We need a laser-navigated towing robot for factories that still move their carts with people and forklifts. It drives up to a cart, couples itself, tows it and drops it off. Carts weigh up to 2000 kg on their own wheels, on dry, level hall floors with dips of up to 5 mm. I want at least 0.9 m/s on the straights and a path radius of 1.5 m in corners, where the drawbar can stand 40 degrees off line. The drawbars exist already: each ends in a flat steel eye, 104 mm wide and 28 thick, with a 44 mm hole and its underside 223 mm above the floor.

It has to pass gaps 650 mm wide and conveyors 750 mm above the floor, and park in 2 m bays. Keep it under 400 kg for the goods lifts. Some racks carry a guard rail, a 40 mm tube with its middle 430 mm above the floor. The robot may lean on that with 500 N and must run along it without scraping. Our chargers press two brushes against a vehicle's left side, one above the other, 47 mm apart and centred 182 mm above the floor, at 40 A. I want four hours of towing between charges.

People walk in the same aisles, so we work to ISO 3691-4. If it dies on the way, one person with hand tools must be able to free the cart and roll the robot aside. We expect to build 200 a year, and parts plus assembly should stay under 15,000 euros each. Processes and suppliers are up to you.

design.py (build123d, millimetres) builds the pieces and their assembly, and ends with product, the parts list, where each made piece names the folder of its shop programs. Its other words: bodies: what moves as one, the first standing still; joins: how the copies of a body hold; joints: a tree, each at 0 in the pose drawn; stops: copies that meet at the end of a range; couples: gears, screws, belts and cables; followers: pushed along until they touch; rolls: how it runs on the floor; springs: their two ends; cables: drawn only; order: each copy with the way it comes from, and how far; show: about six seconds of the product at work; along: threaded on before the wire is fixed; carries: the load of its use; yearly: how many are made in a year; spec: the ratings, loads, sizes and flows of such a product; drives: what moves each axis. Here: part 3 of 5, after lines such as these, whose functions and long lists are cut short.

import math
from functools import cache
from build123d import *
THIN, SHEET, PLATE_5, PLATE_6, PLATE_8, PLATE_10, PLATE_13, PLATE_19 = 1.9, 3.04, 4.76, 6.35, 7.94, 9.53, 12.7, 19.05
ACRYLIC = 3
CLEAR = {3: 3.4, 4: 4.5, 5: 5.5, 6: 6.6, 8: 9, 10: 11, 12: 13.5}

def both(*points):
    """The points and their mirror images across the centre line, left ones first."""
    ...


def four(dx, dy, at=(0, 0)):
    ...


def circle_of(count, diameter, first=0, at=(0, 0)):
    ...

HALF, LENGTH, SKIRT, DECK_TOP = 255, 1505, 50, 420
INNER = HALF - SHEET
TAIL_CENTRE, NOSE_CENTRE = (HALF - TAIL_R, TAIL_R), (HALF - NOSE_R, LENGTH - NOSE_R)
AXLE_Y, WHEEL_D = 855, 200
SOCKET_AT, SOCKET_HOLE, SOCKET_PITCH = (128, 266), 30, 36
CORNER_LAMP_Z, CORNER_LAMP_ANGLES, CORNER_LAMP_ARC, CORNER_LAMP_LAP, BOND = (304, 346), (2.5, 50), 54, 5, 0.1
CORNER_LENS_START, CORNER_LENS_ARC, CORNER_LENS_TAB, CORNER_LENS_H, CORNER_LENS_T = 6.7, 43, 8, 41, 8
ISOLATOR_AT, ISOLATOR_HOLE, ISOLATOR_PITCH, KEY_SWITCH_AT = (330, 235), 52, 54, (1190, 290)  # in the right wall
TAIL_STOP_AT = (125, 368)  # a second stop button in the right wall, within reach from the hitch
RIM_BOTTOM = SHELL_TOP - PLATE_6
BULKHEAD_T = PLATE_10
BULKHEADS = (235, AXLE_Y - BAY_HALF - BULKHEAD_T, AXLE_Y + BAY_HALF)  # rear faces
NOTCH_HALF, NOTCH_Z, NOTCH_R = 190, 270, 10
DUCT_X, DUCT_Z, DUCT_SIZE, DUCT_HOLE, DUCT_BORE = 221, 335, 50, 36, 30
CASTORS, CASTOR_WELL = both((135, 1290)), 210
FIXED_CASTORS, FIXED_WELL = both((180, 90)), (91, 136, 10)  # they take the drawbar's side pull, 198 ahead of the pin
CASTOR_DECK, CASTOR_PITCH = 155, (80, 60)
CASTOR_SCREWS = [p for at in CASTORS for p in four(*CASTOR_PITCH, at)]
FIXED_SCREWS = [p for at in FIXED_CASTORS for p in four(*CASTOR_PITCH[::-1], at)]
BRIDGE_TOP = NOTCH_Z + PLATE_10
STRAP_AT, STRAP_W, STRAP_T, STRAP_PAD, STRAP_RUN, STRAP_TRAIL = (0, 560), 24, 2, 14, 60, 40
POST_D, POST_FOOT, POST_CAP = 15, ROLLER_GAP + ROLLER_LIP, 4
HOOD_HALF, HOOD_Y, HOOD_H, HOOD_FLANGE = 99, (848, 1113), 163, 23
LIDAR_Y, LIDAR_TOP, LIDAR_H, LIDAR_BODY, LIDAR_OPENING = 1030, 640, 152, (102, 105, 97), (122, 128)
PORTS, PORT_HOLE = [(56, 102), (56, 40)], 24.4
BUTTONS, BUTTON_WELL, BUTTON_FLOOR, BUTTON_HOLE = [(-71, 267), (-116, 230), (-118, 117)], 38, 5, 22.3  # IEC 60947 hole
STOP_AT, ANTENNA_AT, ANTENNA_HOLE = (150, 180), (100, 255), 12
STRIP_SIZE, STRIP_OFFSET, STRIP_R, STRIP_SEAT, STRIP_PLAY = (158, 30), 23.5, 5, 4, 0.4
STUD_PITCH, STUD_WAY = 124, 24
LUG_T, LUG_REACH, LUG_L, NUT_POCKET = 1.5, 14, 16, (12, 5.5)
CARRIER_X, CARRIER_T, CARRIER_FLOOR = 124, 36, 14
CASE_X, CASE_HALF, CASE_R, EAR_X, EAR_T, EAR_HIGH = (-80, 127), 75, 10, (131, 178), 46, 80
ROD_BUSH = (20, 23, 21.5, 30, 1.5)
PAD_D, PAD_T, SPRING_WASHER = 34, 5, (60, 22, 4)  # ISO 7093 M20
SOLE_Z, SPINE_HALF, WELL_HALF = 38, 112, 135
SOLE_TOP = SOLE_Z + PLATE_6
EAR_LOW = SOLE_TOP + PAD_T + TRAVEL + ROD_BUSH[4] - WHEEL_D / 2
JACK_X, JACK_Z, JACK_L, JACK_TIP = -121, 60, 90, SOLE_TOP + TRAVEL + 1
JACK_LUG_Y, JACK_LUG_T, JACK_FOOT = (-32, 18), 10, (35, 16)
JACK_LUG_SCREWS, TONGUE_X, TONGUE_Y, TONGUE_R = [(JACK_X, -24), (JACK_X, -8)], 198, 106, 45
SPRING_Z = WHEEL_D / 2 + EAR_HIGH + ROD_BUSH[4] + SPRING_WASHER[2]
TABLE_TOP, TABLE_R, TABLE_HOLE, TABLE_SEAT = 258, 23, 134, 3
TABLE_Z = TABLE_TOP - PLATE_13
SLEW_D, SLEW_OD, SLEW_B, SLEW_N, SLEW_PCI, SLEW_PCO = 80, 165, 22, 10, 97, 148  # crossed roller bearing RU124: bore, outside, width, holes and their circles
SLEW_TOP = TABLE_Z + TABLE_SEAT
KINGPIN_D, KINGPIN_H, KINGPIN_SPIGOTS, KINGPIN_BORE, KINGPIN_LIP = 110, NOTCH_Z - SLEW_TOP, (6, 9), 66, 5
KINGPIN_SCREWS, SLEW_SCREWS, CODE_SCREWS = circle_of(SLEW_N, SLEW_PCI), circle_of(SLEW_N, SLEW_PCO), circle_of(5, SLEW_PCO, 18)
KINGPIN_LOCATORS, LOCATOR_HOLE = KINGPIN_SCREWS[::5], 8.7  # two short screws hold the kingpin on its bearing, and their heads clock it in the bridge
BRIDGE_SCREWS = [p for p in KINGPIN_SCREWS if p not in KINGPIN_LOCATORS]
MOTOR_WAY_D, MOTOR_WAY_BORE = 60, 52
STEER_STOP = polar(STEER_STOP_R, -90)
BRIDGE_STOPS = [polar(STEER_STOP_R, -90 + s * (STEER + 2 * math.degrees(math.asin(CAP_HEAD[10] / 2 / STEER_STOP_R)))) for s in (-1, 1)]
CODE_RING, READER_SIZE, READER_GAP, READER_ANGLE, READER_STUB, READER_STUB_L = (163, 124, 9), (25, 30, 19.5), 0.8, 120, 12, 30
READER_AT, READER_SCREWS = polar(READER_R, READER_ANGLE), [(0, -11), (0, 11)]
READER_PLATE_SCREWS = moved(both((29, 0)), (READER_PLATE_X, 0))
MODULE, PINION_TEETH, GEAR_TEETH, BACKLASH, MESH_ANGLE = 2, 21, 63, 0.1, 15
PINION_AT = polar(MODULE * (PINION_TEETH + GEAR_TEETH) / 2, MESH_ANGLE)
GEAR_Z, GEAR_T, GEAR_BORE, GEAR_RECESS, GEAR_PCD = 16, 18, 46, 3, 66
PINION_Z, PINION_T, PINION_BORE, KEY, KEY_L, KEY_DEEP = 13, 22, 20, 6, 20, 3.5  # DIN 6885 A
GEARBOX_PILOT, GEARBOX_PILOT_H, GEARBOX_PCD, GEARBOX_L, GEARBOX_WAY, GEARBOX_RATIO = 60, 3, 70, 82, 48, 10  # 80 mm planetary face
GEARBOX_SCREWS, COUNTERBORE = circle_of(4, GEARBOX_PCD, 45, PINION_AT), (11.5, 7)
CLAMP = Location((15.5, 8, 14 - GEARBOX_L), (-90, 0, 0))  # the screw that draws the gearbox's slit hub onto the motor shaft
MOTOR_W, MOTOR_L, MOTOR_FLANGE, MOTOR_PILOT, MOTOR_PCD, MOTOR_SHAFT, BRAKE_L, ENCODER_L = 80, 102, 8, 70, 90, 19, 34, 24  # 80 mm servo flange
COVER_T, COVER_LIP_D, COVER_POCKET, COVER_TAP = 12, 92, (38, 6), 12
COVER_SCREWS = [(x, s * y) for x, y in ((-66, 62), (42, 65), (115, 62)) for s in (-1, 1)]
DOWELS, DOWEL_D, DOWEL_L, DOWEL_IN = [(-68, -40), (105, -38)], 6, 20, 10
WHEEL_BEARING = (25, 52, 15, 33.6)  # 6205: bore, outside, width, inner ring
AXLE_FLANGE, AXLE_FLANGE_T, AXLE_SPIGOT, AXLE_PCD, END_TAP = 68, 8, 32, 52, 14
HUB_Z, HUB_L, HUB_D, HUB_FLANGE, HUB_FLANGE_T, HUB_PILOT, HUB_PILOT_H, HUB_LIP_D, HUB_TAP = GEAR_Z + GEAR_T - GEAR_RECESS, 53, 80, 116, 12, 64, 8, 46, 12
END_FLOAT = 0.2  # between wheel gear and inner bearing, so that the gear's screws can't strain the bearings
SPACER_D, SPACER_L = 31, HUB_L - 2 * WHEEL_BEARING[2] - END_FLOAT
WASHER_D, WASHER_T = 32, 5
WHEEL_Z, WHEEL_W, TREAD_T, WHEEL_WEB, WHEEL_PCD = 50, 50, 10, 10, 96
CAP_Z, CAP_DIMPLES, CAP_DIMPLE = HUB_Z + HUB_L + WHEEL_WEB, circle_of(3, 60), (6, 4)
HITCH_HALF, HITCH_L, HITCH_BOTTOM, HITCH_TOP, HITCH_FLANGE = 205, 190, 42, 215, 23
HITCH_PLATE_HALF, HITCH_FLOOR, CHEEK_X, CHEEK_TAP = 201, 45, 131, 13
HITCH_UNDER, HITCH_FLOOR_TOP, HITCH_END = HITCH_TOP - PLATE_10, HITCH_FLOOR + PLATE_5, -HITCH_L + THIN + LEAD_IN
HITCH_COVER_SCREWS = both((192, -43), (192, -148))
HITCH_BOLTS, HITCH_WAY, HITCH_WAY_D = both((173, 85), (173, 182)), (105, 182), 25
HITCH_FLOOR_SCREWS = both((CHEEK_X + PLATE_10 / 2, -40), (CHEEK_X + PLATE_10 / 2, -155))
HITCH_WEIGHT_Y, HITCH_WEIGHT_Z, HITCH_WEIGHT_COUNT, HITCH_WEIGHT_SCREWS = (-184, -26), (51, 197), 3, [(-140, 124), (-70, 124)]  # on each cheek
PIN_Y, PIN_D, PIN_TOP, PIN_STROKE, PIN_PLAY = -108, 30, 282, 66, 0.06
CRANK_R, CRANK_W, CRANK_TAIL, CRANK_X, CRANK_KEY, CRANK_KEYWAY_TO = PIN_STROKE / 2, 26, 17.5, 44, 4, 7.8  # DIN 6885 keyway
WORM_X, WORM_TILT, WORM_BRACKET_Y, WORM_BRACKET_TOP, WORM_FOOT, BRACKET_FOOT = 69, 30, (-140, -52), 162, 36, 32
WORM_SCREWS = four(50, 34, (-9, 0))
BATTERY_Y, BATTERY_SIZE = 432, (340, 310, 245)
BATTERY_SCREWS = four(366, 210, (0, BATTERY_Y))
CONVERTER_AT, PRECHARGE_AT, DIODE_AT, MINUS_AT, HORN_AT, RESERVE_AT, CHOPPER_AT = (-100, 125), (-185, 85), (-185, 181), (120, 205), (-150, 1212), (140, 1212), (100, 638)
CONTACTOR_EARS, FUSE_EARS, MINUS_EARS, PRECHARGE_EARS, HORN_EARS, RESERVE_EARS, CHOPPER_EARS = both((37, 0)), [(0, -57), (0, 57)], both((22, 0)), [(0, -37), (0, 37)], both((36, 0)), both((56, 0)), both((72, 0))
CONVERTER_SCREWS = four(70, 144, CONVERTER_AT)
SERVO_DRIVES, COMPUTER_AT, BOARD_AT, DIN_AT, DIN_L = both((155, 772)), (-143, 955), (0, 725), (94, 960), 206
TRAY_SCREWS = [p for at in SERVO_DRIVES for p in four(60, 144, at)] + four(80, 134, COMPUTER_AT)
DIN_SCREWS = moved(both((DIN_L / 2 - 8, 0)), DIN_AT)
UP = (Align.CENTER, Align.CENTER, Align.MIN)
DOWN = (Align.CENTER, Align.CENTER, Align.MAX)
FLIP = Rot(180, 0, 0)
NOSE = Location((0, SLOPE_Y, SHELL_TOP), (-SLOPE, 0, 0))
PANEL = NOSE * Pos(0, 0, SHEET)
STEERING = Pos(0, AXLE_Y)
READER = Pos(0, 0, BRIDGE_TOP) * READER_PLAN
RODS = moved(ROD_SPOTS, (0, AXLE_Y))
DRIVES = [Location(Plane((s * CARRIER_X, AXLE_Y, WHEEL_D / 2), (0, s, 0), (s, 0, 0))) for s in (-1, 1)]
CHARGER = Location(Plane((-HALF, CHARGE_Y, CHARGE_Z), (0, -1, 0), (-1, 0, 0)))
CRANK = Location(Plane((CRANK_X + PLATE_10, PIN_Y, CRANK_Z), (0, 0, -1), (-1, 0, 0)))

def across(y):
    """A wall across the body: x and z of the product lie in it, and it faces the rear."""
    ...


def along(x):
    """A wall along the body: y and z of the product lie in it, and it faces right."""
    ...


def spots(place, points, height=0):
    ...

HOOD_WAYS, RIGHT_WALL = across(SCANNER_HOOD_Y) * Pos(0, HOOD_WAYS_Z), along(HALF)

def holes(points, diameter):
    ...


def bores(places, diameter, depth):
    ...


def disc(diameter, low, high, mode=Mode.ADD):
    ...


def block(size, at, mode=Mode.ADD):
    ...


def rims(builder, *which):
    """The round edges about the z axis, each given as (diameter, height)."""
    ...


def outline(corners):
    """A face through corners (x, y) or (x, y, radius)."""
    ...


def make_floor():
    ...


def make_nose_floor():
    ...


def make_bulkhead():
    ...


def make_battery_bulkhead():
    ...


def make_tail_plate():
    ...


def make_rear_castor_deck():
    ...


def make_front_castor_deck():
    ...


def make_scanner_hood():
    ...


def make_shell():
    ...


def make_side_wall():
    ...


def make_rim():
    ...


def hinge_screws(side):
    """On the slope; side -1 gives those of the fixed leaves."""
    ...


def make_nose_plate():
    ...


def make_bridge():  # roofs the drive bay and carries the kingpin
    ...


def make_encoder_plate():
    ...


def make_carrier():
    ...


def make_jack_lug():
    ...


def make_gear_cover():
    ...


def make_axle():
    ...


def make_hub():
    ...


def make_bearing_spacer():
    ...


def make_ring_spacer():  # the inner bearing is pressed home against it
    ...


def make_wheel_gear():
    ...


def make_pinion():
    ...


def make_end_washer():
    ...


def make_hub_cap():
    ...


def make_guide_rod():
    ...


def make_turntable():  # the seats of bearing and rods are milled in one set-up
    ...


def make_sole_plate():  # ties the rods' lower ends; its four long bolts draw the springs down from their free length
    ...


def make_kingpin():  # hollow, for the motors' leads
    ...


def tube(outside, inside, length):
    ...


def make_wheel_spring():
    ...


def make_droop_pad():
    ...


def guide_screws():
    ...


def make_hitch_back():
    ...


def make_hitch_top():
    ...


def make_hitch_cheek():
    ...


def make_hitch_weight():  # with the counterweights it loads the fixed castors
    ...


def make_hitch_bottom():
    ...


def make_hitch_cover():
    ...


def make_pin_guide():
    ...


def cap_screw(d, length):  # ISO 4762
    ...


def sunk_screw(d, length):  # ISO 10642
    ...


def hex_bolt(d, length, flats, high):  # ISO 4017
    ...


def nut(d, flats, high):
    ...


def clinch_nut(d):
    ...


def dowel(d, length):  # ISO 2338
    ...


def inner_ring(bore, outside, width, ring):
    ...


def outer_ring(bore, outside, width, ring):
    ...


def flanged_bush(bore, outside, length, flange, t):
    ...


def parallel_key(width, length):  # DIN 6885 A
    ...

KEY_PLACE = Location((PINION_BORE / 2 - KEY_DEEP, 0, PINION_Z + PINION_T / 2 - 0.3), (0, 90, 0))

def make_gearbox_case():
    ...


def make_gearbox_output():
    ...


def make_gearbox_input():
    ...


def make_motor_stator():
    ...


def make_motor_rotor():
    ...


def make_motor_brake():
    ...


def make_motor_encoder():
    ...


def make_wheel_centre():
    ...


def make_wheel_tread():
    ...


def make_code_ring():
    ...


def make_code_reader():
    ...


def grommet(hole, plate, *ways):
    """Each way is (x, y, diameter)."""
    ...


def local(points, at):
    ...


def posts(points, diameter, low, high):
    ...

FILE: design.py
def make_battery():
    w, l, h = BATTERY_SIZE
    with BuildPart() as battery:
        Box(w, l, h, align=UP)
        fillet(battery.edges().filter_by(Axis.Z), 6)
        Box(w + 52, l - 60, 4, align=UP)
        holes(local(BATTERY_SCREWS, (0, BATTERY_Y)), CLEAR[8])
        for x in (-130, 130):  # handles
            block((12, 120, 26), (x, 20, h))
            block((12, 96, 16), (x, 20, h), Mode.SUBTRACT)
        block((56, 44, 30), (60, -90, h))  # socket of the disconnect
        block((44, 24, 18), (60, -100, h + 6), Mode.SUBTRACT)
        posts([(-60, -100), (-100, -100)], 16, h, h + 12)  # its management board's sockets for CAN and for the power button
    return battery.part


def make_battery_plug():
    with BuildPart() as plug:
        Box(44.06, 24, 18, align=UP)  # tight in its socket
        block((50, 30, 24), (0, -27, -3))
    return plug.part


def make_converter():
    with BuildPart() as converter:
        Box(100, 160, 2, align=UP)
        Box(100, 126, 38, align=UP)
        with Locations((0, 15, 38)), GridLocations(12, 0, 8, 1):  # fins
            Box(3, 96, 10, align=UP)
        block((80, 14, 12), (0, -50, 38))  # terminals
        holes(local(CONVERTER_SCREWS, CONVERTER_AT), CLEAR[5])
    return converter.part


def make_cable_lug():
    with BuildPart() as lug:
        disc(12, 0, LUG_T)
        block((8, LUG_REACH, LUG_T), (0, -LUG_REACH / 2, 0))
        posts([(0, -LUG_REACH)], 9, 0, LUG_L)
        Hole(3.2)
    return lug.part


def make_contactor():
    with BuildPart() as contactor:
        with BuildSketch():
            SlotOverall(90, 18)
        extrude(amount=4)
        disc(56, 0, 58)
        posts(both((14, 0)), 8, 58, 72)
        block((2, 44, 18), (0, 0, 58))  # barrier between the studs
        holes(CONTACTOR_EARS, CLEAR[5])
    return contactor.part


def make_fuse_holder():
    with BuildPart() as holder:
        Box(36, 130, 4, align=UP)
        Box(36, 94, 24, align=UP)
        block((20, 44, 10), (0, 0, 24))
        posts([(0, -32), (0, 32)], 8, 24, 42)
        holes(FUSE_EARS, CLEAR[5])
    return holder.part


def make_minus_post():
    with BuildPart() as post:
        with BuildSketch():
            SlotOverall(60, 20)
        extrude(amount=4)
        disc(30, 0, 26)
        disc(10, 26, 46)
        holes(MINUS_EARS, CLEAR[5])
    return post.part


def make_horn():
    with BuildPart() as horn:
        with BuildSketch():
            SlotOverall(86, 16)
        extrude(amount=4)
        disc(54, 0, 32)
        bores([(0, 0, 32)], 14, 6)
        holes(HORN_EARS, CLEAR[5])
    return horn.part


def flanged_case(size, ears):
    """A closed unit on a flange, with its terminals on top."""
    with BuildPart() as case:
        Box(*size, align=UP)
        fillet(case.edges().filter_by(Axis.Z), 3)
        Box(*[max(side, 2 * reach + 14) for side, reach in zip(size, ears[1])], 4, align=UP)
        block((30, 14, 8), (0, 0, size[2]))
        holes(ears, CLEAR[5])
    return case.part


def make_isolator():
    with BuildPart() as switch:
        with BuildSketch():
            RectangleRounded(68, 68, 6)
        extrude(amount=4)
        disc(46, 4, 12)
        block((12, 52, 14), (0, 0, 12))  # the knob takes a padlock
        bores([Location((6, 16, 20), (0, 90, 0))], 7, 12)
        disc(ISOLATOR_HOLE - 2, -32, 0)
        posts(both((12, 0)), 8, -46, -32)
        holes(four(ISOLATOR_PITCH, ISOLATOR_PITCH), CLEAR[4])
    return switch.part


def make_key_switch():
    with BuildPart() as switch:
        disc(30, 0, 10)
        chamfer(rims(switch, (30, 10)), 1)
        disc(16, 10, 13)
        block((2, 9, 8), (0, 0, 5), Mode.SUBTRACT)
        disc(22, -20, 0)
        disc(18, -40, -20)
    return switch.part


def make_servo_drive():
    with BuildPart() as drive:
        Box(90, 156, 3, align=UP)
        Box(90, 130, 34, align=UP)
        block((70, 14, 10), (0, -52, 34))  # supply and motor terminals
        with Locations((0, 52, 34)), GridLocations(20, 0, 4, 1):  # encoder, two CAN and the safe-torque-off socket
            Box(16, 14, 10, align=UP)
        holes(local(TRAY_SCREWS[:4], SERVO_DRIVES[0]), CLEAR[4])
    return drive.part


def make_computer():
    with BuildPart() as computer:
        Box(112, 146, 3, align=UP)
        Box(112, 120, 42, align=UP)
        with Locations((-28, 0, 42)), GridLocations(10, 0, 6, 1):  # fins
            Box(3, 120, 10, align=UP)
        with Locations((31, 0, 42)), GridLocations(22, 20, 2, 6):  # sockets
            Box(16, 13, 8, align=UP)
        holes(local(TRAY_SCREWS[8:], COMPUTER_AT), CLEAR[4])
    return computer.part


def make_din_rail():  # EN 60715, 35 x 7.5
    with BuildPart() as rail:
        Box(DIN_L, 27, 7.5, align=UP)
        block((DIN_L, 35, 1), (0, 0, 6.5))
        block((DIN_L, 25, 7), (0, 0, 1), Mode.SUBTRACT)
        holes(local(DIN_SCREWS, DIN_AT), CLEAR[4])
    return rail.part


def din_module(width, length, height, step):
    """A housing that snaps under the lips of the rail; its terminals lie on the steps at both ends."""
    with BuildPart() as module:
        block((width, length, height - step - 4), (0, 0, 4))
        block((width, length - 36, height - 4), (0, 0, 4))
        block((width, 35.2, 1.1), (0, 0, 6.4), Mode.SUBTRACT)
        block((width, 34, 3), (0, 0, 4), Mode.SUBTRACT)
    return module.part


def make_duct():
    length = BULKHEADS[1] - BULKHEADS[0] - BULKHEAD_T - 20
    with BuildPart() as duct:
        Box(DUCT_SIZE, length, DUCT_SIZE)
        Box(DUCT_SIZE - 4, length, DUCT_SIZE - 4, mode=Mode.SUBTRACT)
        with Locations((0, 0, DUCT_SIZE / 2)), GridLocations(0, 30, 1, 10):
            Box(DUCT_SIZE - 12, 10, 6, mode=Mode.SUBTRACT)
    return duct.part


def make_earthing_strap():  # its tail trails on the floor, since all six treads insulate
    end, mitre = -STRAP_RUN - STRAP_TRAIL, STRAP_T / 2
    upper = [(STRAP_PAD, 0), (-STRAP_PAD, 0), (-STRAP_RUN, STRAP_T - SKIRT), (end, STRAP_T - SKIRT)]
    lower = [(end, -SKIRT), (mitre - STRAP_RUN, -SKIRT), (mitre - STRAP_PAD, -STRAP_T), (STRAP_PAD, -STRAP_T)]
    with BuildPart() as strap:
        extrude(Plane.YZ * outline(upper + lower), STRAP_W / 2, both=True)
        Hole(CLEAR[6] / 2)
    return strap.part


# ---- Catalogue units

CASTOR_D = 125  # wheel diameter
CASTOR_W = 37  # tread width
CASTOR_H = 155  # total height, floor to plate top
CASTOR_PL = 100  # plate length
CASTOR_PW = 85  # plate width
CASTOR_PT = 3  # plate thickness
CASTOR_HX = 80  # bolt holes apart, along the plate's length
CASTOR_HY = 60  # bolt holes apart, along its width
CASTOR_HOLE = 9  # bolt hole
CASTOR_OFF = 38  # axle behind the swivel axis
CASTOR_HUB = 44  # hub length, between the fork's legs
CASTOR_AXLE = 10  # axle bolt
CASTOR_T = 3  # fork sheet thickness
CASTOR_RACE = 64  # diameter of the swivel bearing
CASTOR_RH = 11  # height of the swivel bearing


def make_castor_plate():
    with BuildPart() as plate:
        with Locations((0, 0, -CASTOR_PT / 2)):
            Box(CASTOR_PL, CASTOR_PW, CASTOR_PT)
        fillet(plate.edges().filter_by(Axis.Z), 2.5 * CASTOR_PT)
        with GridLocations(CASTOR_HX, CASTOR_HY, 2, 2):
            Hole(CASTOR_HOLE / 2)
        with Locations((0, 0, -CASTOR_PT)):  # upper ball race
            Cone(0.36 * CASTOR_RACE, 0.46 * CASTOR_RACE, 0.45 * CASTOR_RH, rotation=(180, 0, 0), align=(Align.CENTER, Align.CENTER, Align.MIN))
        floor = CASTOR_PT + CASTOR_RH + CASTOR_T
        with Locations((0, 0, -floor / 2 - 0.2)):  # king pin, riveted under the fork
            Cylinder(CASTOR_AXLE / 2 + 1, floor + 0.4 - CASTOR_PT)
        with Locations((0, 0, -floor - 0.2)):
            Cone(0.8 * CASTOR_AXLE + 1, 0.6 * CASTOR_AXLE, 0.3 * CASTOR_AXLE, rotation=(180, 0, 0), align=(Align.CENTER, Align.CENTER, Align.MIN))
        Cylinder(0.8 * CASTOR_AXLE, CASTOR_PT, mode=Mode.SUBTRACT)  # the pin's head lies sunk in the plate
    return plate.part

def make_castor_fork():
    top, axle = -CASTOR_PT - CASTOR_RH, CASTOR_D / 2 - CASTOR_H
    with BuildPart() as fork:
        with BuildSketch(Plane.YZ):  # bent sheet: a crown and two legs
            with Locations((0, top - CASTOR_H)):
                RectangleRounded(CASTOR_HUB + 2 * CASTOR_T, 2 * CASTOR_H, 2.5 * CASTOR_T)
                RectangleRounded(CASTOR_HUB, 2 * CASTOR_H - 2 * CASTOR_T, 1.5 * CASTOR_T, mode=Mode.SUBTRACT)
        extrude(amount=2 * CASTOR_D, both=True)
        with BuildSketch(Plane.XZ):  # outline from the side
            with Locations((-CASTOR_OFF, axle)):
                Circle(1.3 * CASTOR_AXLE)
            with Locations((0, top - CASTOR_RH / 2)):
                Rectangle(CASTOR_RACE, CASTOR_RH)
            make_hull()
        extrude(amount=CASTOR_D, both=True, mode=Mode.INTERSECT)
        with Locations((0, 0, top)):  # lower ball race
            Cone(CASTOR_RACE / 2, 0.46 * CASTOR_RACE, 0.5 * CASTOR_RH, align=(Align.CENTER, Align.CENTER, Align.MIN))
        with Locations((0, 0, top)):
            Cylinder(CASTOR_AXLE / 2 + 1.1, 3 * CASTOR_RH, mode=Mode.SUBTRACT)
        with Locations(Location((-CASTOR_OFF, 0, axle), (90, 0, 0))):
            Cylinder(CASTOR_AXLE / 2, CASTOR_HUB + 2 * CASTOR_T + 1.6 * CASTOR_AXLE)
        for side in (-1, 1):  # bolt head and nut
            with BuildSketch(Plane((-CASTOR_OFF, side * (CASTOR_HUB / 2 + CASTOR_T), axle), (1, 0, 0), (0, side, 0))):
                RegularPolygon(0.8 * CASTOR_AXLE, 6, major_radius=False)
            extrude(amount=0.65 * CASTOR_AXLE)
    return fork.part


def make_castor_wheel():
    with BuildPart() as wheel:
        with Locations(Location((-CASTOR_OFF, 0, CASTOR_D / 2 - CASTOR_H), (90, 0, 0))):
            Cylinder(CASTOR_D / 2, CASTOR_W)
        fillet(wheel.edges().filter_by(GeomType.CIRCLE), 0.16 * CASTOR_W)
        for side in (-1, 1):
            with Locations(Location((-CASTOR_OFF, side * CASTOR_W / 2, CASTOR_D / 2 - CASTOR_H), (90, 0, 0))):
                Cylinder(0.38 * CASTOR_D, 0.06 * CASTOR_W, mode=Mode.SUBTRACT)  # the rim lies in from the tread
                Cylinder(0.33 * CASTOR_D, 0.6 * CASTOR_W, mode=Mode.SUBTRACT)
        with Locations(Location((-CASTOR_OFF, 0, CASTOR_D / 2 - CASTOR_H), (90, 0, 0))):
            Cylinder(0.9 * CASTOR_AXLE + 2, CASTOR_HUB - 0.4)
            Cylinder(CASTOR_AXLE / 2 + 0.1, 2 * CASTOR_HUB, mode=Mode.SUBTRACT)
    return wheel.part


FIXED_T = 3  # thickness of a fixed castor's plate and legs; its other sizes are the swivel castor's
FIXED_RIM = 92  # inside diameter of the tread ring
FIXED_AXLE = Location((0, 0, CASTOR_D / 2 - CASTOR_H), (90, 0, 0))


def make_fixed_bracket():
    with BuildPart() as bracket:
        Box(CASTOR_PL, CASTOR_PW, FIXED_T, align=DOWN)
        fillet(bracket.edges().filter_by(Axis.Z), 8)
        holes(four(CASTOR_HX, CASTOR_HY), CASTOR_HOLE)
        for side in (-1, 1):  # the legs taper from the plate to the axle
            with BuildSketch(Plane.XZ.offset(side * (CASTOR_HUB + FIXED_T) / 2)):
                with Locations((0, -FIXED_T / 2)):
                    Rectangle(0.56 * CASTOR_PL, FIXED_T)
                with Locations((0, FIXED_AXLE.position.Z)):
                    Circle(1.3 * CASTOR_AXLE)
                make_hull()
            extrude(amount=FIXED_T / 2, both=True)
            with BuildSketch(Plane.XZ.offset(side * (CASTOR_HUB / 2 + FIXED_T + 0.3 * CASTOR_AXLE))):  # bolt head and nut
                with Locations((0, FIXED_AXLE.position.Z)):
                    RegularPolygon(0.8 * CASTOR_AXLE, 6, major_radius=False)
            extrude(amount=0.3 * CASTOR_AXLE, both=True)
        with Locations(FIXED_AXLE):
            Cylinder(CASTOR_AXLE / 2, CASTOR_HUB + 2 * FIXED_T)
    return bracket.part


def make_fixed_wheel():
    with BuildPart() as wheel:
        with Locations(FIXED_AXLE):
            Cylinder(CASTOR_D / 2, CASTOR_W)
            fillet(wheel.edges().filter_by(GeomType.CIRCLE), 0.16 * CASTOR_W)
            Cylinder(FIXED_RIM / 2, CASTOR_W, mode=Mode.SUBTRACT)
            Cylinder(FIXED_RIM / 2, 0.4 * CASTOR_W)  # the wheel's web, set in from the tread
            Cylinder(1.15 * CASTOR_AXLE, CASTOR_HUB - 0.4)
            Cylinder(CASTOR_AXLE / 2 + 0.1, CASTOR_HUB, mode=Mode.SUBTRACT)
    return wheel.part


SLEW_PITCH = 124  # rollers' circle
SLEW_ROLLER = 8.8  # roller diameter, about
SLEW_HEAD = 9.5  # counterbore diameter
SLEW_SINK = 5.4  # counterbore depth


def make_slew_outer_ring():
    p, h, c = SLEW_PITCH / 2, SLEW_ROLLER * 0.707, SLEW_B / 2
    with BuildPart() as ring:
        with BuildSketch(Plane.XZ):
            with BuildLine():  # the V is the rollers' track
                Polyline((p + 0.25, 0), (SLEW_OD / 2, 0), (SLEW_OD / 2, SLEW_B), (p + 0.25, SLEW_B), (p + 0.25, c + h), (p + 0.25 + h, c), (p + 0.25, c - h), close=True)
            make_face()
        revolve(axis=Axis.Z)
        chamfer(ring.edges().filter_by(GeomType.CIRCLE).group_by(SortBy.RADIUS)[-1], SLEW_B * 0.05)
        with Locations(*spots(Pos(), SLEW_SCREWS, SLEW_B)):
            CounterBoreHole(CLEAR[5] / 2, SLEW_HEAD / 2, SLEW_SINK)
    return ring.part


def make_slew_inner_ring():
    p, h, c = SLEW_PITCH / 2, SLEW_ROLLER * 0.707, SLEW_B / 2
    with BuildPart() as ring:
        with BuildSketch(Plane.XZ):
            with BuildLine():
                Polyline((SLEW_D / 2, 0), (p - 0.25, 0), (p - 0.25, c - h), (p, c - h), (p + h, c), (p, c + h), (p - 0.25, c + h), (p - 0.25, SLEW_B), (SLEW_D / 2, SLEW_B), close=True)
            make_face()
        revolve(axis=Axis.Z)
        chamfer(ring.edges().filter_by(GeomType.CIRCLE).group_by(SortBy.RADIUS)[0], SLEW_B * 0.05)
        holes(KINGPIN_SCREWS, 5)  # tapped through
    return ring.part


WORM_BOX_L = 64  # gearbox length
WORM_BOX_W = 46  # gearbox width
WORM_BOX_H = 40  # gearbox height
WORM_END = 23  # from the shaft to the gearbox's far end
WORM_MOTOR = 38  # motor diameter
WORM_MOTOR_L = 57  # motor length
WORM_SHAFT = 12  # output shaft's diameter
WORM_OUT = 25  # shaft beyond the mounting face
WORM_KEY_L = 16  # length of its key; the keyway is open at the shaft's end, so the key bears across the whole crank
WORM_BOSS = 18  # diameter of the bush round the shaft
WORM_BOSS_H = 1  # height of that bush
WORM_SCREW = 5  # fixing thread, metric coarse
WORM_DEEP = 8  # depth of the thread
WORM_KEY = Location((WORM_SHAFT / 2 - 2.5, 0, WORM_OUT - WORM_KEY_L / 2), (0, 90, 0))


def make_worm_gearbox():
    mid = WORM_END - WORM_BOX_L / 2
    with BuildPart() as gearbox:
        with Locations((mid, 0, -WORM_BOX_H / 2)):
            Box(WORM_BOX_L, WORM_BOX_W, WORM_BOX_H)
        fillet(gearbox.edges().filter_by(Axis.Z), 3)
        with BuildSketch(Plane.XY.offset(-2)):
            with Locations((mid, 0)):
                RectangleRounded(WORM_BOX_L, WORM_BOX_W, 3)
                RectangleRounded(WORM_BOX_L - 0.8, WORM_BOX_W - 0.8, 2.6, mode=Mode.SUBTRACT)
        extrude(amount=-0.4, mode=Mode.SUBTRACT)  # the joint under the cover plate
        with Locations((0, 0, WORM_BOSS_H / 2)):
            Cylinder(WORM_BOSS / 2, WORM_BOSS_H)
        with Locations((0, 0, -WORM_BOX_H / 2)):
            Cylinder(WORM_SHAFT / 2 + 0.05, 2 * WORM_BOX_H, mode=Mode.SUBTRACT)
        bores(WORM_SCREWS, WORM_SCREW, WORM_DEEP)
    return gearbox.part


def make_worm_motor():
    back = WORM_END - WORM_BOX_L - WORM_MOTOR_L
    with BuildPart() as motor:
        with Locations(Location((back + WORM_MOTOR_L / 2, 0, -WORM_BOX_H / 2), (0, 90, 0))):
            Cylinder(WORM_MOTOR / 2, WORM_MOTOR_L)
        fillet(motor.faces().sort_by(Axis.X)[0].edges(), 1.5)
        with Locations(Location((back - 1.2, 0, -WORM_BOX_H / 2), (0, 90, 0))):
            Cylinder(WORM_MOTOR * 0.2, 2.4)  # the rear bearing
    return motor.part


def make_worm_shaft():
    with BuildPart() as shaft:
        disc(WORM_SHAFT, -WORM_BOX_H, WORM_OUT)
        chamfer(shaft.edges().filter_by(GeomType.CIRCLE), 0.4)
        with BuildSketch(Plane(WORM_KEY)):
            SlotCenterToCenter(WORM_KEY_L, CRANK_KEY)
        extrude(amount=CRANK_KEY, mode=Mode.SUBTRACT)
    return shaft.part


SEAL_D = 80  # shaft diameter
SEAL_OD = 100  # outer diameter, of the housing's bore
SEAL_W = 10  # width
SEAL_DUST = 0  # dust lips: 0 for type A, 1 for type AS


def make_hub_seal():
    r, h, w = SEAL_D / 2, (SEAL_OD - SEAL_D) / 2, SEAL_W  # h is the room between shaft and housing
    ring = [(0.93, 0), (1, 0.1), (1, 0.9), (0.93, 1), (0.76, 1), (0.72, 0.95), (0.72, 0.28)]
    # the lip touches the shaft at 0.72 of the width: steep (45 deg) on the oil side, shallow (25 deg) on the air side
    lip = [(0.3, 0.28), (0.25, 0.42), (0.3, 0.56), (0.3, 0.76), (0.36, 0.8), (0.36, 0.88), (0.3, 0.95), (0.23, 0.95), (0, 0.72), (0.205, 0.28), (0.22, 0)]
    with BuildPart() as seal:
        with BuildSketch(Plane.XZ):
            with BuildLine():
                Polyline(*[(r + a * h, b * w) for a, b in ring], *[(r + a * w, b * w) for a, b in lip], close=True)
            make_face()
            with Locations((r + 0.34 * w, 0.66 * w)):
                Circle(0.07 * w)  # the garter spring, in its groove, a little to the air side of the edge
            if SEAL_DUST:
                with BuildLine():
                    Polyline(*[(r + a * w, b * w) for a, b in [(0.25, 0.02), (0.25, 0.2), (0, 0.1), (0, 0.04)]], close=True)
                make_face()
        revolve(axis=Axis.Z)
    return seal.part


HINGE_L = 60  # length along the pin
HINGE_W = 60  # width, open flat
HINGE_T = 7  # leaf thickness
HINGE_K = 16  # barrel diameter
HINGE_PIN = 8  # pin diameter
HINGE_HAND = 1  # 1 left: the fixed leaf at the left, seen from the front with the longer barrel at the bottom; -1 right
HINGE_SPLIT = 37.2  # length of the fixed leaf's barrel
HINGE_PX = 36  # screw pitch across the pin
HINGE_PY = 36  # screw pitch along the pin
HINGE_HOLE = 6.4  # screw hole
HINGE_SINK = 12.8  # countersink diameter


def hinge_leaf(side, low, high):
    """A leaf whose barrel reaches from low to high along the pin."""
    inner = HINGE_K / 2 + 0.3
    with BuildPart() as leaf:
        with Locations((side * (HINGE_W / 2 + inner) / 2, 0, HINGE_T / 2)):
            Box(HINGE_W / 2 - inner, HINGE_L, HINGE_T)
        fillet(leaf.edges().filter_by(Axis.Z).sort_by(lambda e: side * e.center().X)[-2:], 3)
        chamfer(leaf.faces().sort_by(Axis.Z)[-1].edges().sort_by(lambda e: side * e.center().X)[1:], 0.6)
        with Locations((side * (inner + 0.1) / 2, (low + high) / 2, HINGE_T / 2)):
            Box(inner + 0.1, high - low, HINGE_T)
        with Locations(Location((0, (low + high) / 2, HINGE_K / 2), (90, 0, 0))):
            Cylinder(HINGE_K / 2, high - low)
            Cylinder(HINGE_PIN / 2 + 0.02, high - low, mode=Mode.SUBTRACT)
        with Locations((side * HINGE_PX / 2, -HINGE_PY / 2, HINGE_T), (side * HINGE_PX / 2, HINGE_PY / 2, HINGE_T)):
            CounterSinkHole(HINGE_HOLE / 2, HINGE_SINK / 2, counter_sink_angle=90)
    return leaf.part


def make_hinge_fixed_leaf():
    return hinge_leaf(-HINGE_HAND, -HINGE_L / 2, HINGE_SPLIT - HINGE_L / 2)


def make_hinge_moving_leaf():
    return hinge_leaf(HINGE_HAND, HINGE_SPLIT - HINGE_L / 2 + 0.2, HINGE_L / 2)


def make_hinge_pin():
    with BuildPart() as pin:
        with Locations(Location((0, 0, HINGE_K / 2), (90, 0, 0))):
            Cylinder(HINGE_PIN / 2, HINGE_L - 1)  # held in the fixed leaf; the moving one rubs on it
    return pin.part


STOP_D = 22  # threaded body in the hole
STOP_COLLAR = 29.5  # collar diameter
STOP_COLLAR_H = 11  # collar height
STOP_HEAD = 40  # mushroom head diameter
STOP_HEAD_H = 19  # head height
STOP_RISE = 39  # head's top above the panel, without a key
STOP_TRAVEL = 5  # travel to the latch
STOP_KEY_D = 0  # lock barrel in the head, 0 for twist release
STOP_PANEL = 2  # panel thickness that it is drawn for
STOP_MAX_PANEL = 5  # thickest panel
STOP_NUT = 29  # fixing ring diameter
STOP_NUT_H = 6  # fixing ring height
STOP_DEEP = 47  # depth behind the panel's front, without solder tabs
STOP_BLOCK_W = 10  # width of one contact block
STOP_BLOCK_L = 38  # length of the contact blocks
STOP_BLOCKS = 2  # contact blocks side by side
STOP_SCREW = 5.5  # head of a terminal screw, turned from behind (0: solder tabs)
STOP_TERM_W = 0  # solder tab's width (0: screw terminals)
STOP_TERM_T = 0  # solder tab's thickness
STOP_TERM_L = 0  # solder tab's length


def make_stop_body():
    with BuildPart() as body:
        Cylinder(STOP_COLLAR / 2, STOP_COLLAR_H, align=(Align.CENTER, Align.CENTER, Align.MIN))
        fillet(body.edges().group_by(Axis.Z)[-1], 1.2)
        Cylinder(STOP_D / 2, STOP_MAX_PANEL + STOP_NUT_H + 2, rotation=(180, 0, 0), align=(Align.CENTER, Align.CENTER, Align.MIN))
        with Locations((0, 0, STOP_COLLAR_H)):
            Cylinder(0.41 * STOP_D + 0.15, 2 * STOP_TRAVEL + 2, mode=Mode.SUBTRACT)  # the head's stem slides here
    return body.part


def make_stop_head():
    with BuildPart() as head:
        with Locations((0, 0, STOP_RISE - STOP_HEAD_H / 2)):
            Cylinder(STOP_HEAD / 2, STOP_HEAD_H)
        fillet(head.edges().group_by(Axis.Z)[-1], 0.5 * STOP_HEAD_H)
        fillet(head.edges().group_by(Axis.Z)[0], 1.5)
        with Locations((0, 0, STOP_COLLAR_H - 0.8)):
            Cylinder(0.41 * STOP_D, STOP_RISE - STOP_COLLAR_H - 2, align=(Align.CENTER, Align.CENTER, Align.MIN))
        if STOP_KEY_D:
            with Locations((0, 0, STOP_RISE - 1)):
                Cylinder(STOP_KEY_D / 2, 5, align=(Align.CENTER, Align.CENTER, Align.MIN))
            with Locations((0, 0, STOP_RISE + 4)):
                Box(2, 0.55 * STOP_KEY_D, 6, mode=Mode.SUBTRACT)  # keyway
        else:
            with BuildSketch(Plane.XY.offset(STOP_RISE)):  # arrows that show the way to turn
                for a in (0, 120, 240):
                    SlotArc(CenterArc((0, 0), 0.19 * STOP_HEAD, a, 60), 0.035 * STOP_HEAD)
                    with Locations(Location((0.19 * STOP_HEAD * math.cos(math.radians(a)), 0.19 * STOP_HEAD * math.sin(math.radians(a)), 0), (0, 0, a + 30))):
                        RegularPolygon(0.07 * STOP_HEAD, 3)
            extrude(amount=-0.7, mode=Mode.SUBTRACT)
    return head.part


def make_stop_nut():
    with BuildPart() as nut:
        with Locations((0, 0, -STOP_PANEL - STOP_NUT_H / 2)):
            Cylinder(STOP_NUT / 2, STOP_NUT_H)
            with PolarLocations(STOP_NUT / 2, 12):
                Cylinder(0.05 * STOP_NUT, STOP_NUT_H, mode=Mode.SUBTRACT)
            Cylinder(STOP_D / 2, STOP_NUT_H, mode=Mode.SUBTRACT)
    return nut.part


def make_stop_contacts():
    top = -STOP_MAX_PANEL - STOP_NUT_H - 2
    with BuildPart() as contacts:
        with Locations((0, 0, top - 3)):
            Box(STOP_COLLAR, STOP_COLLAR, 6)  # coupling on the body's end
        fillet(contacts.edges().filter_by(Axis.Z), 2)
        with Locations((0, 0, (top - 6 - STOP_DEEP) / 2)):
            with GridLocations(STOP_BLOCK_W, 0, STOP_BLOCKS, 1):
                Box(STOP_BLOCK_W - 0.3, STOP_BLOCK_L, STOP_DEEP + top - 6)
        if STOP_SCREW:
            with GridLocations(STOP_BLOCK_W, STOP_BLOCK_L, STOP_BLOCKS, 2):
                with Locations((0, 0, 8 - STOP_DEEP)):
                    Box(4.5, 12, 4.5, mode=Mode.SUBTRACT)  # the wire goes in at the block's end
            with GridLocations(STOP_BLOCK_W, STOP_BLOCK_L - 10, STOP_BLOCKS, 2):
                with Locations((0, 0, -STOP_DEEP)):
                    Cylinder(STOP_SCREW / 2 + 0.5, 6, mode=Mode.SUBTRACT)
                with Locations((0, 0, 2.2 - STOP_DEEP)):
                    Cylinder(STOP_SCREW / 2, 2.4)  # terminal screw, sunk
                with Locations((0, 0, 1 - STOP_DEEP)):
                    Box(STOP_SCREW, 1, 1.6, mode=Mode.SUBTRACT)
        else:
            with Locations((0, 0, -STOP_DEEP - STOP_TERM_L / 2)):
                with GridLocations(STOP_BLOCK_W, STOP_BLOCK_L - 1.6 * STOP_TERM_W, STOP_BLOCKS, 2):
                    Box(STOP_TERM_W, STOP_TERM_T, STOP_TERM_L)
    return contacts.part


CIRCLIP_T = 1.2  # ring thickness
CIRCLIP_LUG = 4.7  # height of the lugs, across the ring
CIRCLIP_B = 2.8  # ring's width opposite the gap
CIRCLIP_HOLE = 2  # plier holes
CIRCLIP_GROOVE = 27.2  # groove diameter
CIRCLIP_GAP = 5.3  # gap between the lugs, fitted


def make_circlip_ring():
    outer = CIRCLIP_GROOVE / 2  # it presses on the groove's floor
    reach, across = outer - CIRCLIP_LUG + CIRCLIP_HOLE, CIRCLIP_GAP / 2 + CIRCLIP_HOLE  # a plier hole from the middle of the ring, and of the gap
    turn = math.asin(across / reach)
    with BuildPart() as ring:
        with BuildSketch() as flat:
            Circle(outer + CIRCLIP_B)
            with Locations((0, -0.2 * CIRCLIP_B)):
                Circle(outer - 0.8 * CIRCLIP_B, mode=Mode.SUBTRACT)  # off centre: the ring thins towards its lugs
            with Locations(Location((0, 0, 0), (0, 0, math.degrees(turn)))):
                with Locations((-CIRCLIP_GAP / 4, -outer)):
                    Rectangle(2 * CIRCLIP_HOLE + CIRCLIP_GAP / 2, 2 * CIRCLIP_LUG)
            mirror(about=Plane.YZ)
            Circle(outer, mode=Mode.INTERSECT)
            Rectangle(CIRCLIP_GAP, 2 * outer, align=(Align.CENTER, Align.MAX), mode=Mode.SUBTRACT)
            fillet(flat.vertices(), 0.2 * CIRCLIP_B)
            with Locations(*[(side * across, -reach * math.cos(turn)) for side in (-1, 1)]):
                Circle(CIRCLIP_HOLE / 2, mode=Mode.SUBTRACT)  # for the pliers
        extrude(amount=CIRCLIP_T)
    return ring.part


PLATE_STANDOFF_M = 6  # both threads, major diameter
PLATE_STANDOFF_PITCH = 1  # thread pitch
PLATE_STANDOFF_L = 15  # length of the hexagon, the height that it gives
PLATE_STANDOFF_STUD = 10  # stud length
PLATE_STANDOFF_AF = 10  # width across flats
PLATE_STANDOFF_DEPTH = 12  # female thread depth


def make_plate_standoff():
    up, down = (Align.CENTER, Align.CENTER, Align.MIN), (Align.CENTER, Align.CENTER, Align.MAX)
    with BuildPart() as standoff:
        Cylinder(0.59 * PLATE_STANDOFF_AF, PLATE_STANDOFF_L, align=up)
        chamfer(standoff.edges().filter_by(GeomType.CIRCLE), 0.08 * PLATE_STANDOFF_AF)  # turned ends, which cut the hexagon's corners
        with BuildSketch():
            RegularPolygon(PLATE_STANDOFF_AF / 2, 6, major_radius=False, rotation=30)
        extrude(amount=PLATE_STANDOFF_L, mode=Mode.INTERSECT)
        with Locations((0, 0, PLATE_STANDOFF_L)):
            Cylinder(PLATE_STANDOFF_M / 2, PLATE_STANDOFF_DEPTH, align=down, mode=Mode.SUBTRACT)  # female thread, at its major diameter
        Cylinder(PLATE_STANDOFF_M / 2 - 0.65 * PLATE_STANDOFF_PITCH, 1.5 * PLATE_STANDOFF_PITCH, align=down)  # undercut
        with Locations((0, 0, -1.5 * PLATE_STANDOFF_PITCH)):
            Cylinder(PLATE_STANDOFF_M / 2, PLATE_STANDOFF_STUD - 1.5 * PLATE_STANDOFF_PITCH, align=down)  # stud
        chamfer(standoff.edges().group_by(Axis.Z)[0], 0.6 * PLATE_STANDOFF_PITCH)
    return standoff.part


BOARD_STANDOFF_M = 3  # both threads, major diameter
BOARD_STANDOFF_PITCH = 0.5  # thread pitch
BOARD_STANDOFF_L = 10  # length of the hexagon, the height that it gives
BOARD_STANDOFF_STUD = 6  # stud length
BOARD_STANDOFF_AF = 5.5  # width across flats
BOARD_STANDOFF_DEPTH = 6  # female thread depth


def make_board_standoff():
    up, down = (Align.CENTER, Align.CENTER, Align.MIN), (Align.CENTER, Align.CENTER, Align.MAX)
    with BuildPart() as standoff:
        Cylinder(0.59 * BOARD_STANDOFF_AF, BOARD_STANDOFF_L, align=up)
        chamfer(standoff.edges().filter_by(GeomType.CIRCLE), 0.08 * BOARD_STANDOFF_AF)  # turned ends, which cut the hexagon's corners
        with BuildSketch():
            RegularPolygon(BOARD_STANDOFF_AF / 2, 6, major_radius=False, rotation=30)
        extrude(amount=BOARD_STANDOFF_L, mode=Mode.INTERSECT)
        with Locations((0, 0, BOARD_STANDOFF_L)):
            Cylinder(BOARD_STANDOFF_M / 2, BOARD_STANDOFF_DEPTH, align=down, mode=Mode.SUBTRACT)  # female thread, at its major diameter
        Cylinder(BOARD_STANDOFF_M / 2 - 0.65 * BOARD_STANDOFF_PITCH, 1.5 * BOARD_STANDOFF_PITCH, align=down)  # undercut
        with Locations((0, 0, -1.5 * BOARD_STANDOFF_PITCH)):
            Cylinder(BOARD_STANDOFF_M / 2, BOARD_STANDOFF_STUD - 1.5 * BOARD_STANDOFF_PITCH, align=down)  # stud
        chamfer(standoff.edges().group_by(Axis.Z)[0], 0.6 * BOARD_STANDOFF_PITCH)
    return standoff.part


# ---- Assembly
MESH = Rot(0, 0, MESH_ANGLE)
PINIONS = [at * Pos(*PINION_AT) for at in DRIVES]
MOTORS = [at * Pos(0, 0, -GEARBOX_L) for at in PINIONS]
WHEELS = [at * MESH for at in DRIVES]
BEARING_ZS = (HUB_Z + END_FLOAT, HUB_Z + HUB_L - WHEEL_BEARING[2])
ROLLER_SEAT = DECK_TOP + POST_FOOT
LIDAR = Pos(0, LIDAR_Y, LIDAR_TOP - LIDAR_H)
HOOD_PORTS = spots(across(HOOD_Y[0]) * Pos(0, DECK_TOP), PORTS)
SOCKET = across(0) * Pos(*SOCKET_AT)
STOPS, STOP_WALLS = [PANEL * Pos(*STOP_AT, BUTTON_FLOOR), RIGHT_WALL * Pos(*TAIL_STOP_AT)], (BUTTON_FLOOR, SHEET)
CAM = CRANK * Pos(-CRANK_R, 0, PLATE_10)
WORM_OUTPUT = CRANK * Pos(0, 0, CRANK_X + PLATE_10 - WORM_X)
CHEEKS = [along(-CHEEK_X - PLATE_10) * Location((sum(HITCH_WEIGHT_Y), 0, 0), (0, 180, 0)), along(CHEEK_X + PLATE_10)]  # their outer faces
FEELER_FACE = across(PIN_Y + SHEET / 2)
LUGS = [CHARGER * Pos(STUD_PITCH / 2, s * STRIP_OFFSET, -1.6 - 5.2) * FLIP for s in (1, -1)]
LENS_BACK = SHEET + BOND + ACRYLIC
NUT_24 = (24, 36, 12)
JACKS = [at * Location((JACK_X, -WHEEL_D / 2, JACK_Z), (-90, 0, 0)) for at in DRIVES]  # on the floor under each jack screw
ISOLATOR, KEY_SWITCH = spots(RIGHT_WALL, [ISOLATOR_AT, KEY_SWITCH_AT])
PRECHARGE_SIZE, DIODE_SIZE, CHOPPER_SIZE = (40, 60, 30), (44, 60, 26), (130, 50, 36)
RESERVE_SIZE = (102, 90, 80)  # two 12 V 1.2 Ah lead blocks of 97 x 43 x 58, side by side under their charger


def at_height(z, points):
    return spots(Pos(), points, z)


def flipped(places):
    return [p * FLIP for p in places]


def each(places, points, height=0):
    return [p for at in places for p in spots(at, points, height)]


def copies(piece, places):
    return [place * piece for place in places]


if __name__ == "__main__":
    castors = [Location((x, y, CASTOR_DECK), (0, 0, 90)) for x, y in CASTORS]
    fixed_castors = [Location((x, y, CASTOR_DECK), (0, 0, 90)) for x, y in FIXED_CASTORS]
    buttons = spots(PANEL, BUTTONS, BUTTON_FLOOR)
    corners = [Location((s * NOSE_CENTRE[0], NOSE_CENTRE[1], sum(CORNER_LAMP_Z) / 2), (0, turn, CORNER_LENS_START)) for s, turn in ((-1, 180), (1, 0))]
    assembly = Compound(children=[
        Pos(0, 0, SKIRT) * make_floor(),  # Floor-1
        Pos(0, 0, SKIRT) * make_nose_floor(),  # Nose floor-1
        *copies(make_bulkhead(), [across(y + BULKHEAD_T) for y in BULKHEADS[::2]]),  # Bulkhead
        across(BULKHEADS[1] + BULKHEAD_T) * make_battery_bulkhead(),  # Battery bulkhead-1
        Pos(0, 0, NOTCH_Z) * make_bridge(),  # Bridge-1
        across(SHEET + PLATE_13) * make_tail_plate(),  # Tail plate-1
        Pos(0, 0, CASTOR_DECK) * make_rear_castor_deck(),  # Rear castor deck-1
        Pos(0, 0, CASTOR_DECK) * make_front_castor_deck(),  # Front castor deck-1
        Pos() * make_scanner_hood(),  # Scanner hood-1
        Pos() * make_shell(),  # Shell-1
        along(INNER) * make_side_wall(),  # Side wall-1
        Pos(0, 0, RIM_BOTTOM) * make_rim(),  # Rim-1
        NOSE * Pos(0, 0, -PLATE_5) * make_nose_plate(),  # Nose plate-1
        *copies(clinch_nut(6), flipped(spots(NOSE, hinge_screws(-1), -PLATE_5) + spots(NOSE, hinge_screws(1)))),  # Hinge nut
        *copies(grommet(DUCT_HOLE, BULKHEAD_T, (0, 0, DUCT_BORE)), each([across(y) for y in BULKHEADS], both((DUCT_X, DUCT_Z)))),  # Bulkhead grommet
        *copies(make_castor_plate(), at_height(CASTOR_DECK, CASTORS)),  # Castor plate
        *copies(make_castor_fork(), castors),  # Castor fork
        *copies(make_castor_wheel(), castors),  # Castor wheel
        *copies(make_fixed_bracket(), fixed_castors),  # Fixed castor bracket
        *copies(make_fixed_wheel(), fixed_castors),  # Fixed castor wheel
        *copies(cap_screw(8, 12), flipped(at_height(CASTOR_DECK - CASTOR_PT, FIXED_SCREWS + CASTOR_SCREWS))),  # Castor screw
        *copies(make_carrier(), DRIVES),  # Carrier
        *copies(flanged_bush(*ROD_BUSH), [p for at in RODS for p in (Pos(*at, WHEEL_D / 2 + EAR_LOW) * FLIP, Pos(*at, WHEEL_D / 2 + EAR_HIGH))]),  # Rod bush
        *copies(make_jack_lug(), [at * Location((JACK_X + PLATE_19 / 2, 0, 0), (0, -90, 0)) for at in DRIVES]),  # Jack lug
        *copies(cap_screw(6, 20), each(DRIVES, JACK_LUG_SCREWS, CARRIER_T + JACK_LUG_T)),  # Jack lug screw
        *copies(hex_bolt(10, JACK_L, 16, 6.4), each(JACKS, [(0, 0)], JACK_TIP + JACK_L)),  # Jack screw
        *copies(nut(10, 16, 5), each(JACKS, [(0, 0)], WHEEL_D / 2 + JACK_LUG_Y[1])),  # Jack nut
        *copies(dowel(DOWEL_D, DOWEL_L), each(DRIVES, DOWELS, CARRIER_T - DOWEL_IN)),  # Cover dowel
        *copies(make_axle(), DRIVES),  # Axle
        *copies(cap_screw(6, 20), flipped(each(DRIVES, circle_of(4, AXLE_PCD, 45), -AXLE_FLANGE_T))),  # Axle screw
        *copies(make_gearbox_case(), PINIONS),  # Gearbox case
        *copies(make_gearbox_output(), [at * MESH for at in PINIONS]),  # Gearbox output
        *copies(make_gearbox_input(), PINIONS),  # Gearbox input
        *copies(cap_screw(6, 16), each(DRIVES, GEARBOX_SCREWS, CARRIER_FLOOR - COUNTERBORE[1])),  # Gearbox screw
        *copies(parallel_key(KEY, KEY_L), [at * MESH * KEY_PLACE for at in PINIONS]),  # Pinion key
        *copies(make_pinion(), [at * MESH * Pos(0, 0, PINION_Z) for at in PINIONS]),  # Pinion
        *copies(make_end_washer(), each(PINIONS, [(0, 0)], PINION_Z + PINION_T) + each(DRIVES, [(0, 0)], HUB_Z + HUB_L)),  # End washer
        *copies(sunk_screw(6, 16), each(PINIONS, [(0, 0)], PINION_Z + PINION_T + WASHER_T) + each(DRIVES, [(0, 0)], HUB_Z + HUB_L + WASHER_T)),  # End screw
        *copies(cap_screw(5, 20), [at * CLAMP for at in PINIONS]),  # Clamp screw
        *copies(make_motor_stator(), MOTORS),  # Motor stator
        *copies(make_motor_rotor(), MOTORS),  # Motor rotor
        *copies(make_motor_brake(), each(MOTORS, [(0, 0)], -MOTOR_L)),  # Motor brake
        *copies(make_motor_encoder(), each(MOTORS, [(0, 0)], -MOTOR_L - BRAKE_L)),  # Motor encoder
        *copies(cap_screw(6, 20), flipped(each(MOTORS, circle_of(4, MOTOR_PCD, 45), -MOTOR_FLANGE))),  # Motor screw
        *copies(make_hub(), each(WHEELS, [(0, 0)], HUB_Z)),  # Hub
        *copies(inner_ring(*WHEEL_BEARING), [at * Pos(0, 0, z) for at in DRIVES for z in BEARING_ZS]),  # Wheel bearing inner ring
        *copies(outer_ring(*WHEEL_BEARING), [at * Pos(0, 0, z) for at in DRIVES for z in BEARING_ZS]),  # Wheel bearing outer ring
        *copies(make_bearing_spacer(), flipped(each(DRIVES, [(0, 0)], BEARING_ZS[1]))),  # Bearing spacer
        *copies(make_ring_spacer(), each(DRIVES, [(0, 0)], BEARING_ZS[1] - SPACER_L)),  # Ring spacer
        *copies(make_wheel_gear(), each(WHEELS, [(0, 0)], GEAR_Z)),  # Wheel gear
        *copies(sunk_screw(6, 25), flipped(each(WHEELS, circle_of(6, GEAR_PCD, 30), GEAR_Z))),  # Gear screw
        *copies(make_gear_cover(), each(DRIVES, [(0, 0)], CARRIER_T)),  # Gear cover
        *copies(make_hub_seal(), flipped(each(DRIVES, [(0, 0)], CARRIER_T + SEAL_W + 0.3))),  # Hub seal
        *copies(sunk_screw(6, 20), each(DRIVES, COVER_SCREWS, CARRIER_T + COVER_T)),  # Gear cover screw
        *copies(make_wheel_centre(), each(WHEELS, [(0, 0)], WHEEL_Z)),  # Wheel centre
        *copies(make_wheel_tread(), each(WHEELS, [(0, 0)], WHEEL_Z)),  # Wheel tread
        *copies(make_hub_cap(), each(WHEELS, [(0, 0)], CAP_Z)),  # Hub cap
        *copies(sunk_screw(8, 30), each(WHEELS, circle_of(6, WHEEL_PCD, 30), CAP_Z + PLATE_8)),  # Wheel screw
        STEERING * Pos(0, 0, TABLE_Z) * make_turntable(),  # Turntable-1
        *copies(make_guide_rod(), at_height(SOLE_TOP, RODS)),  # Guide rod
        *copies(sunk_screw(12, 30), at_height(TABLE_TOP, RODS)),  # Rod screw
        *copies(make_wheel_spring(), at_height(SPRING_Z, RODS)),  # Wheel spring
        *copies(tube(*SPRING_WASHER), at_height(SPRING_Z - SPRING_WASHER[2], RODS)),  # Spring washer
        STEERING * Pos(0, 0, SOLE_Z) * make_sole_plate(),  # Sole plate-1
        *copies(make_droop_pad(), at_height(SOLE_TOP, RODS)),  # Droop pad
        *copies(hex_bolt(10, 50, 16, 6.4), flipped(at_height(SOLE_Z, RODS))),  # Sole bolt
        STEERING * Pos(0, 0, SLEW_TOP) * FLIP * make_slew_outer_ring(),  # Slew bearing outer ring-1

        STEERING * Pos(0, 0, SLEW_TOP - SLEW_B) * make_slew_inner_ring(),  # Slew bearing inner ring-1
        *copies(cap_screw(5, 25), flipped(spots(STEERING, SLEW_SCREWS, SLEW_TOP - SLEW_B + SLEW_SINK))),  # Slew screw
        STEERING * Pos(0, 0, SLEW_TOP) * make_kingpin(),  # Kingpin-1
        *copies(cap_screw(5, 35), spots(STEERING, KINGPIN_LOCATORS, NOTCH_Z)),  # Kingpin locating screw
        *copies(cap_screw(5, 45), spots(STEERING, BRIDGE_SCREWS, BRIDGE_TOP)),  # Kingpin screw
        *copies(cap_screw(10, 12), spots(STEERING, [STEER_STOP], TABLE_TOP) + flipped(spots(STEERING, BRIDGE_STOPS, NOTCH_Z))),  # Steering stop
        STEERING * Pos(0, 0, TABLE_TOP) * make_code_ring(),  # Steering code ring-1
        *copies(sunk_screw(4, 16), spots(STEERING, CODE_SCREWS, TABLE_TOP + CODE_RING[2])),  # Code ring screw
        READER * make_code_reader(),  # Steering encoder-1
        READER * make_encoder_plate(),  # Encoder plate-1
        *copies(cap_screw(3, 10), spots(READER, READER_SCREWS, SHEET)),  # Steering encoder screw
        *copies(cap_screw(4, 12), spots(READER, READER_PLATE_SCREWS, SHEET)),  # Encoder plate screw
        STEERING * Pos(0, 0, NOTCH_Z + KINGPIN_SPIGOTS[1]) * grommet(MOTOR_WAY_D, KINGPIN_LIP, (0, 0, MOTOR_WAY_BORE)),  # Motor grommet-1
        across(0) * make_hitch_back(),  # Hitch back-1
        Pos(0, 0, HITCH_UNDER) * make_hitch_top(),  # Hitch top-1
        *copies(make_hitch_cheek(), [along(-CHEEK_X - PLATE_10), along(CHEEK_X)]),  # Hitch cheek
        Pos(0, 0, HITCH_FLOOR) * make_hitch_bottom(),  # Hitch bottom-1
        *copies(sunk_screw(5, 16), flipped(at_height(HITCH_FLOOR, HITCH_FLOOR_SCREWS))),  # Hitch bottom screw
        *copies(cap_screw(12, 25), spots(across(-PLATE_10), HITCH_BOLTS)),  # Hitch bolt
        across(SHEET + PLATE_13) * Pos(*HITCH_WAY) * FLIP * grommet(HITCH_WAY_D, PLATE_13 + SHEET + PLATE_10, (0, 0, HITCH_WAY_D - 4)),  # Hitch grommet-1
        *copies(make_hitch_weight(), [at * Pos(0, 0, k * PLATE_19) for at in CHEEKS for k in range(HITCH_WEIGHT_COUNT)]),  # Hitch weight
        *copies(sunk_screw(8, 70), each(CHEEKS, HITCH_WEIGHT_SCREWS, HITCH_WEIGHT_COUNT * PLATE_19)),  # Hitch weight screw
        Pos() * make_hitch_cover(),  # Hitch cover-1
        *copies(cap_screw(8, 12), at_height(HITCH_TOP + THIN, HITCH_COVER_SCREWS)),  # Hitch cover screw
        Pos(0, PIN_Y, HITCH_UNDER) * make_pin_guide(),  # Pin guide-1
        *copies(sunk_screw(8, 20), at_height(HITCH_TOP, guide_screws())),  # Guide screw
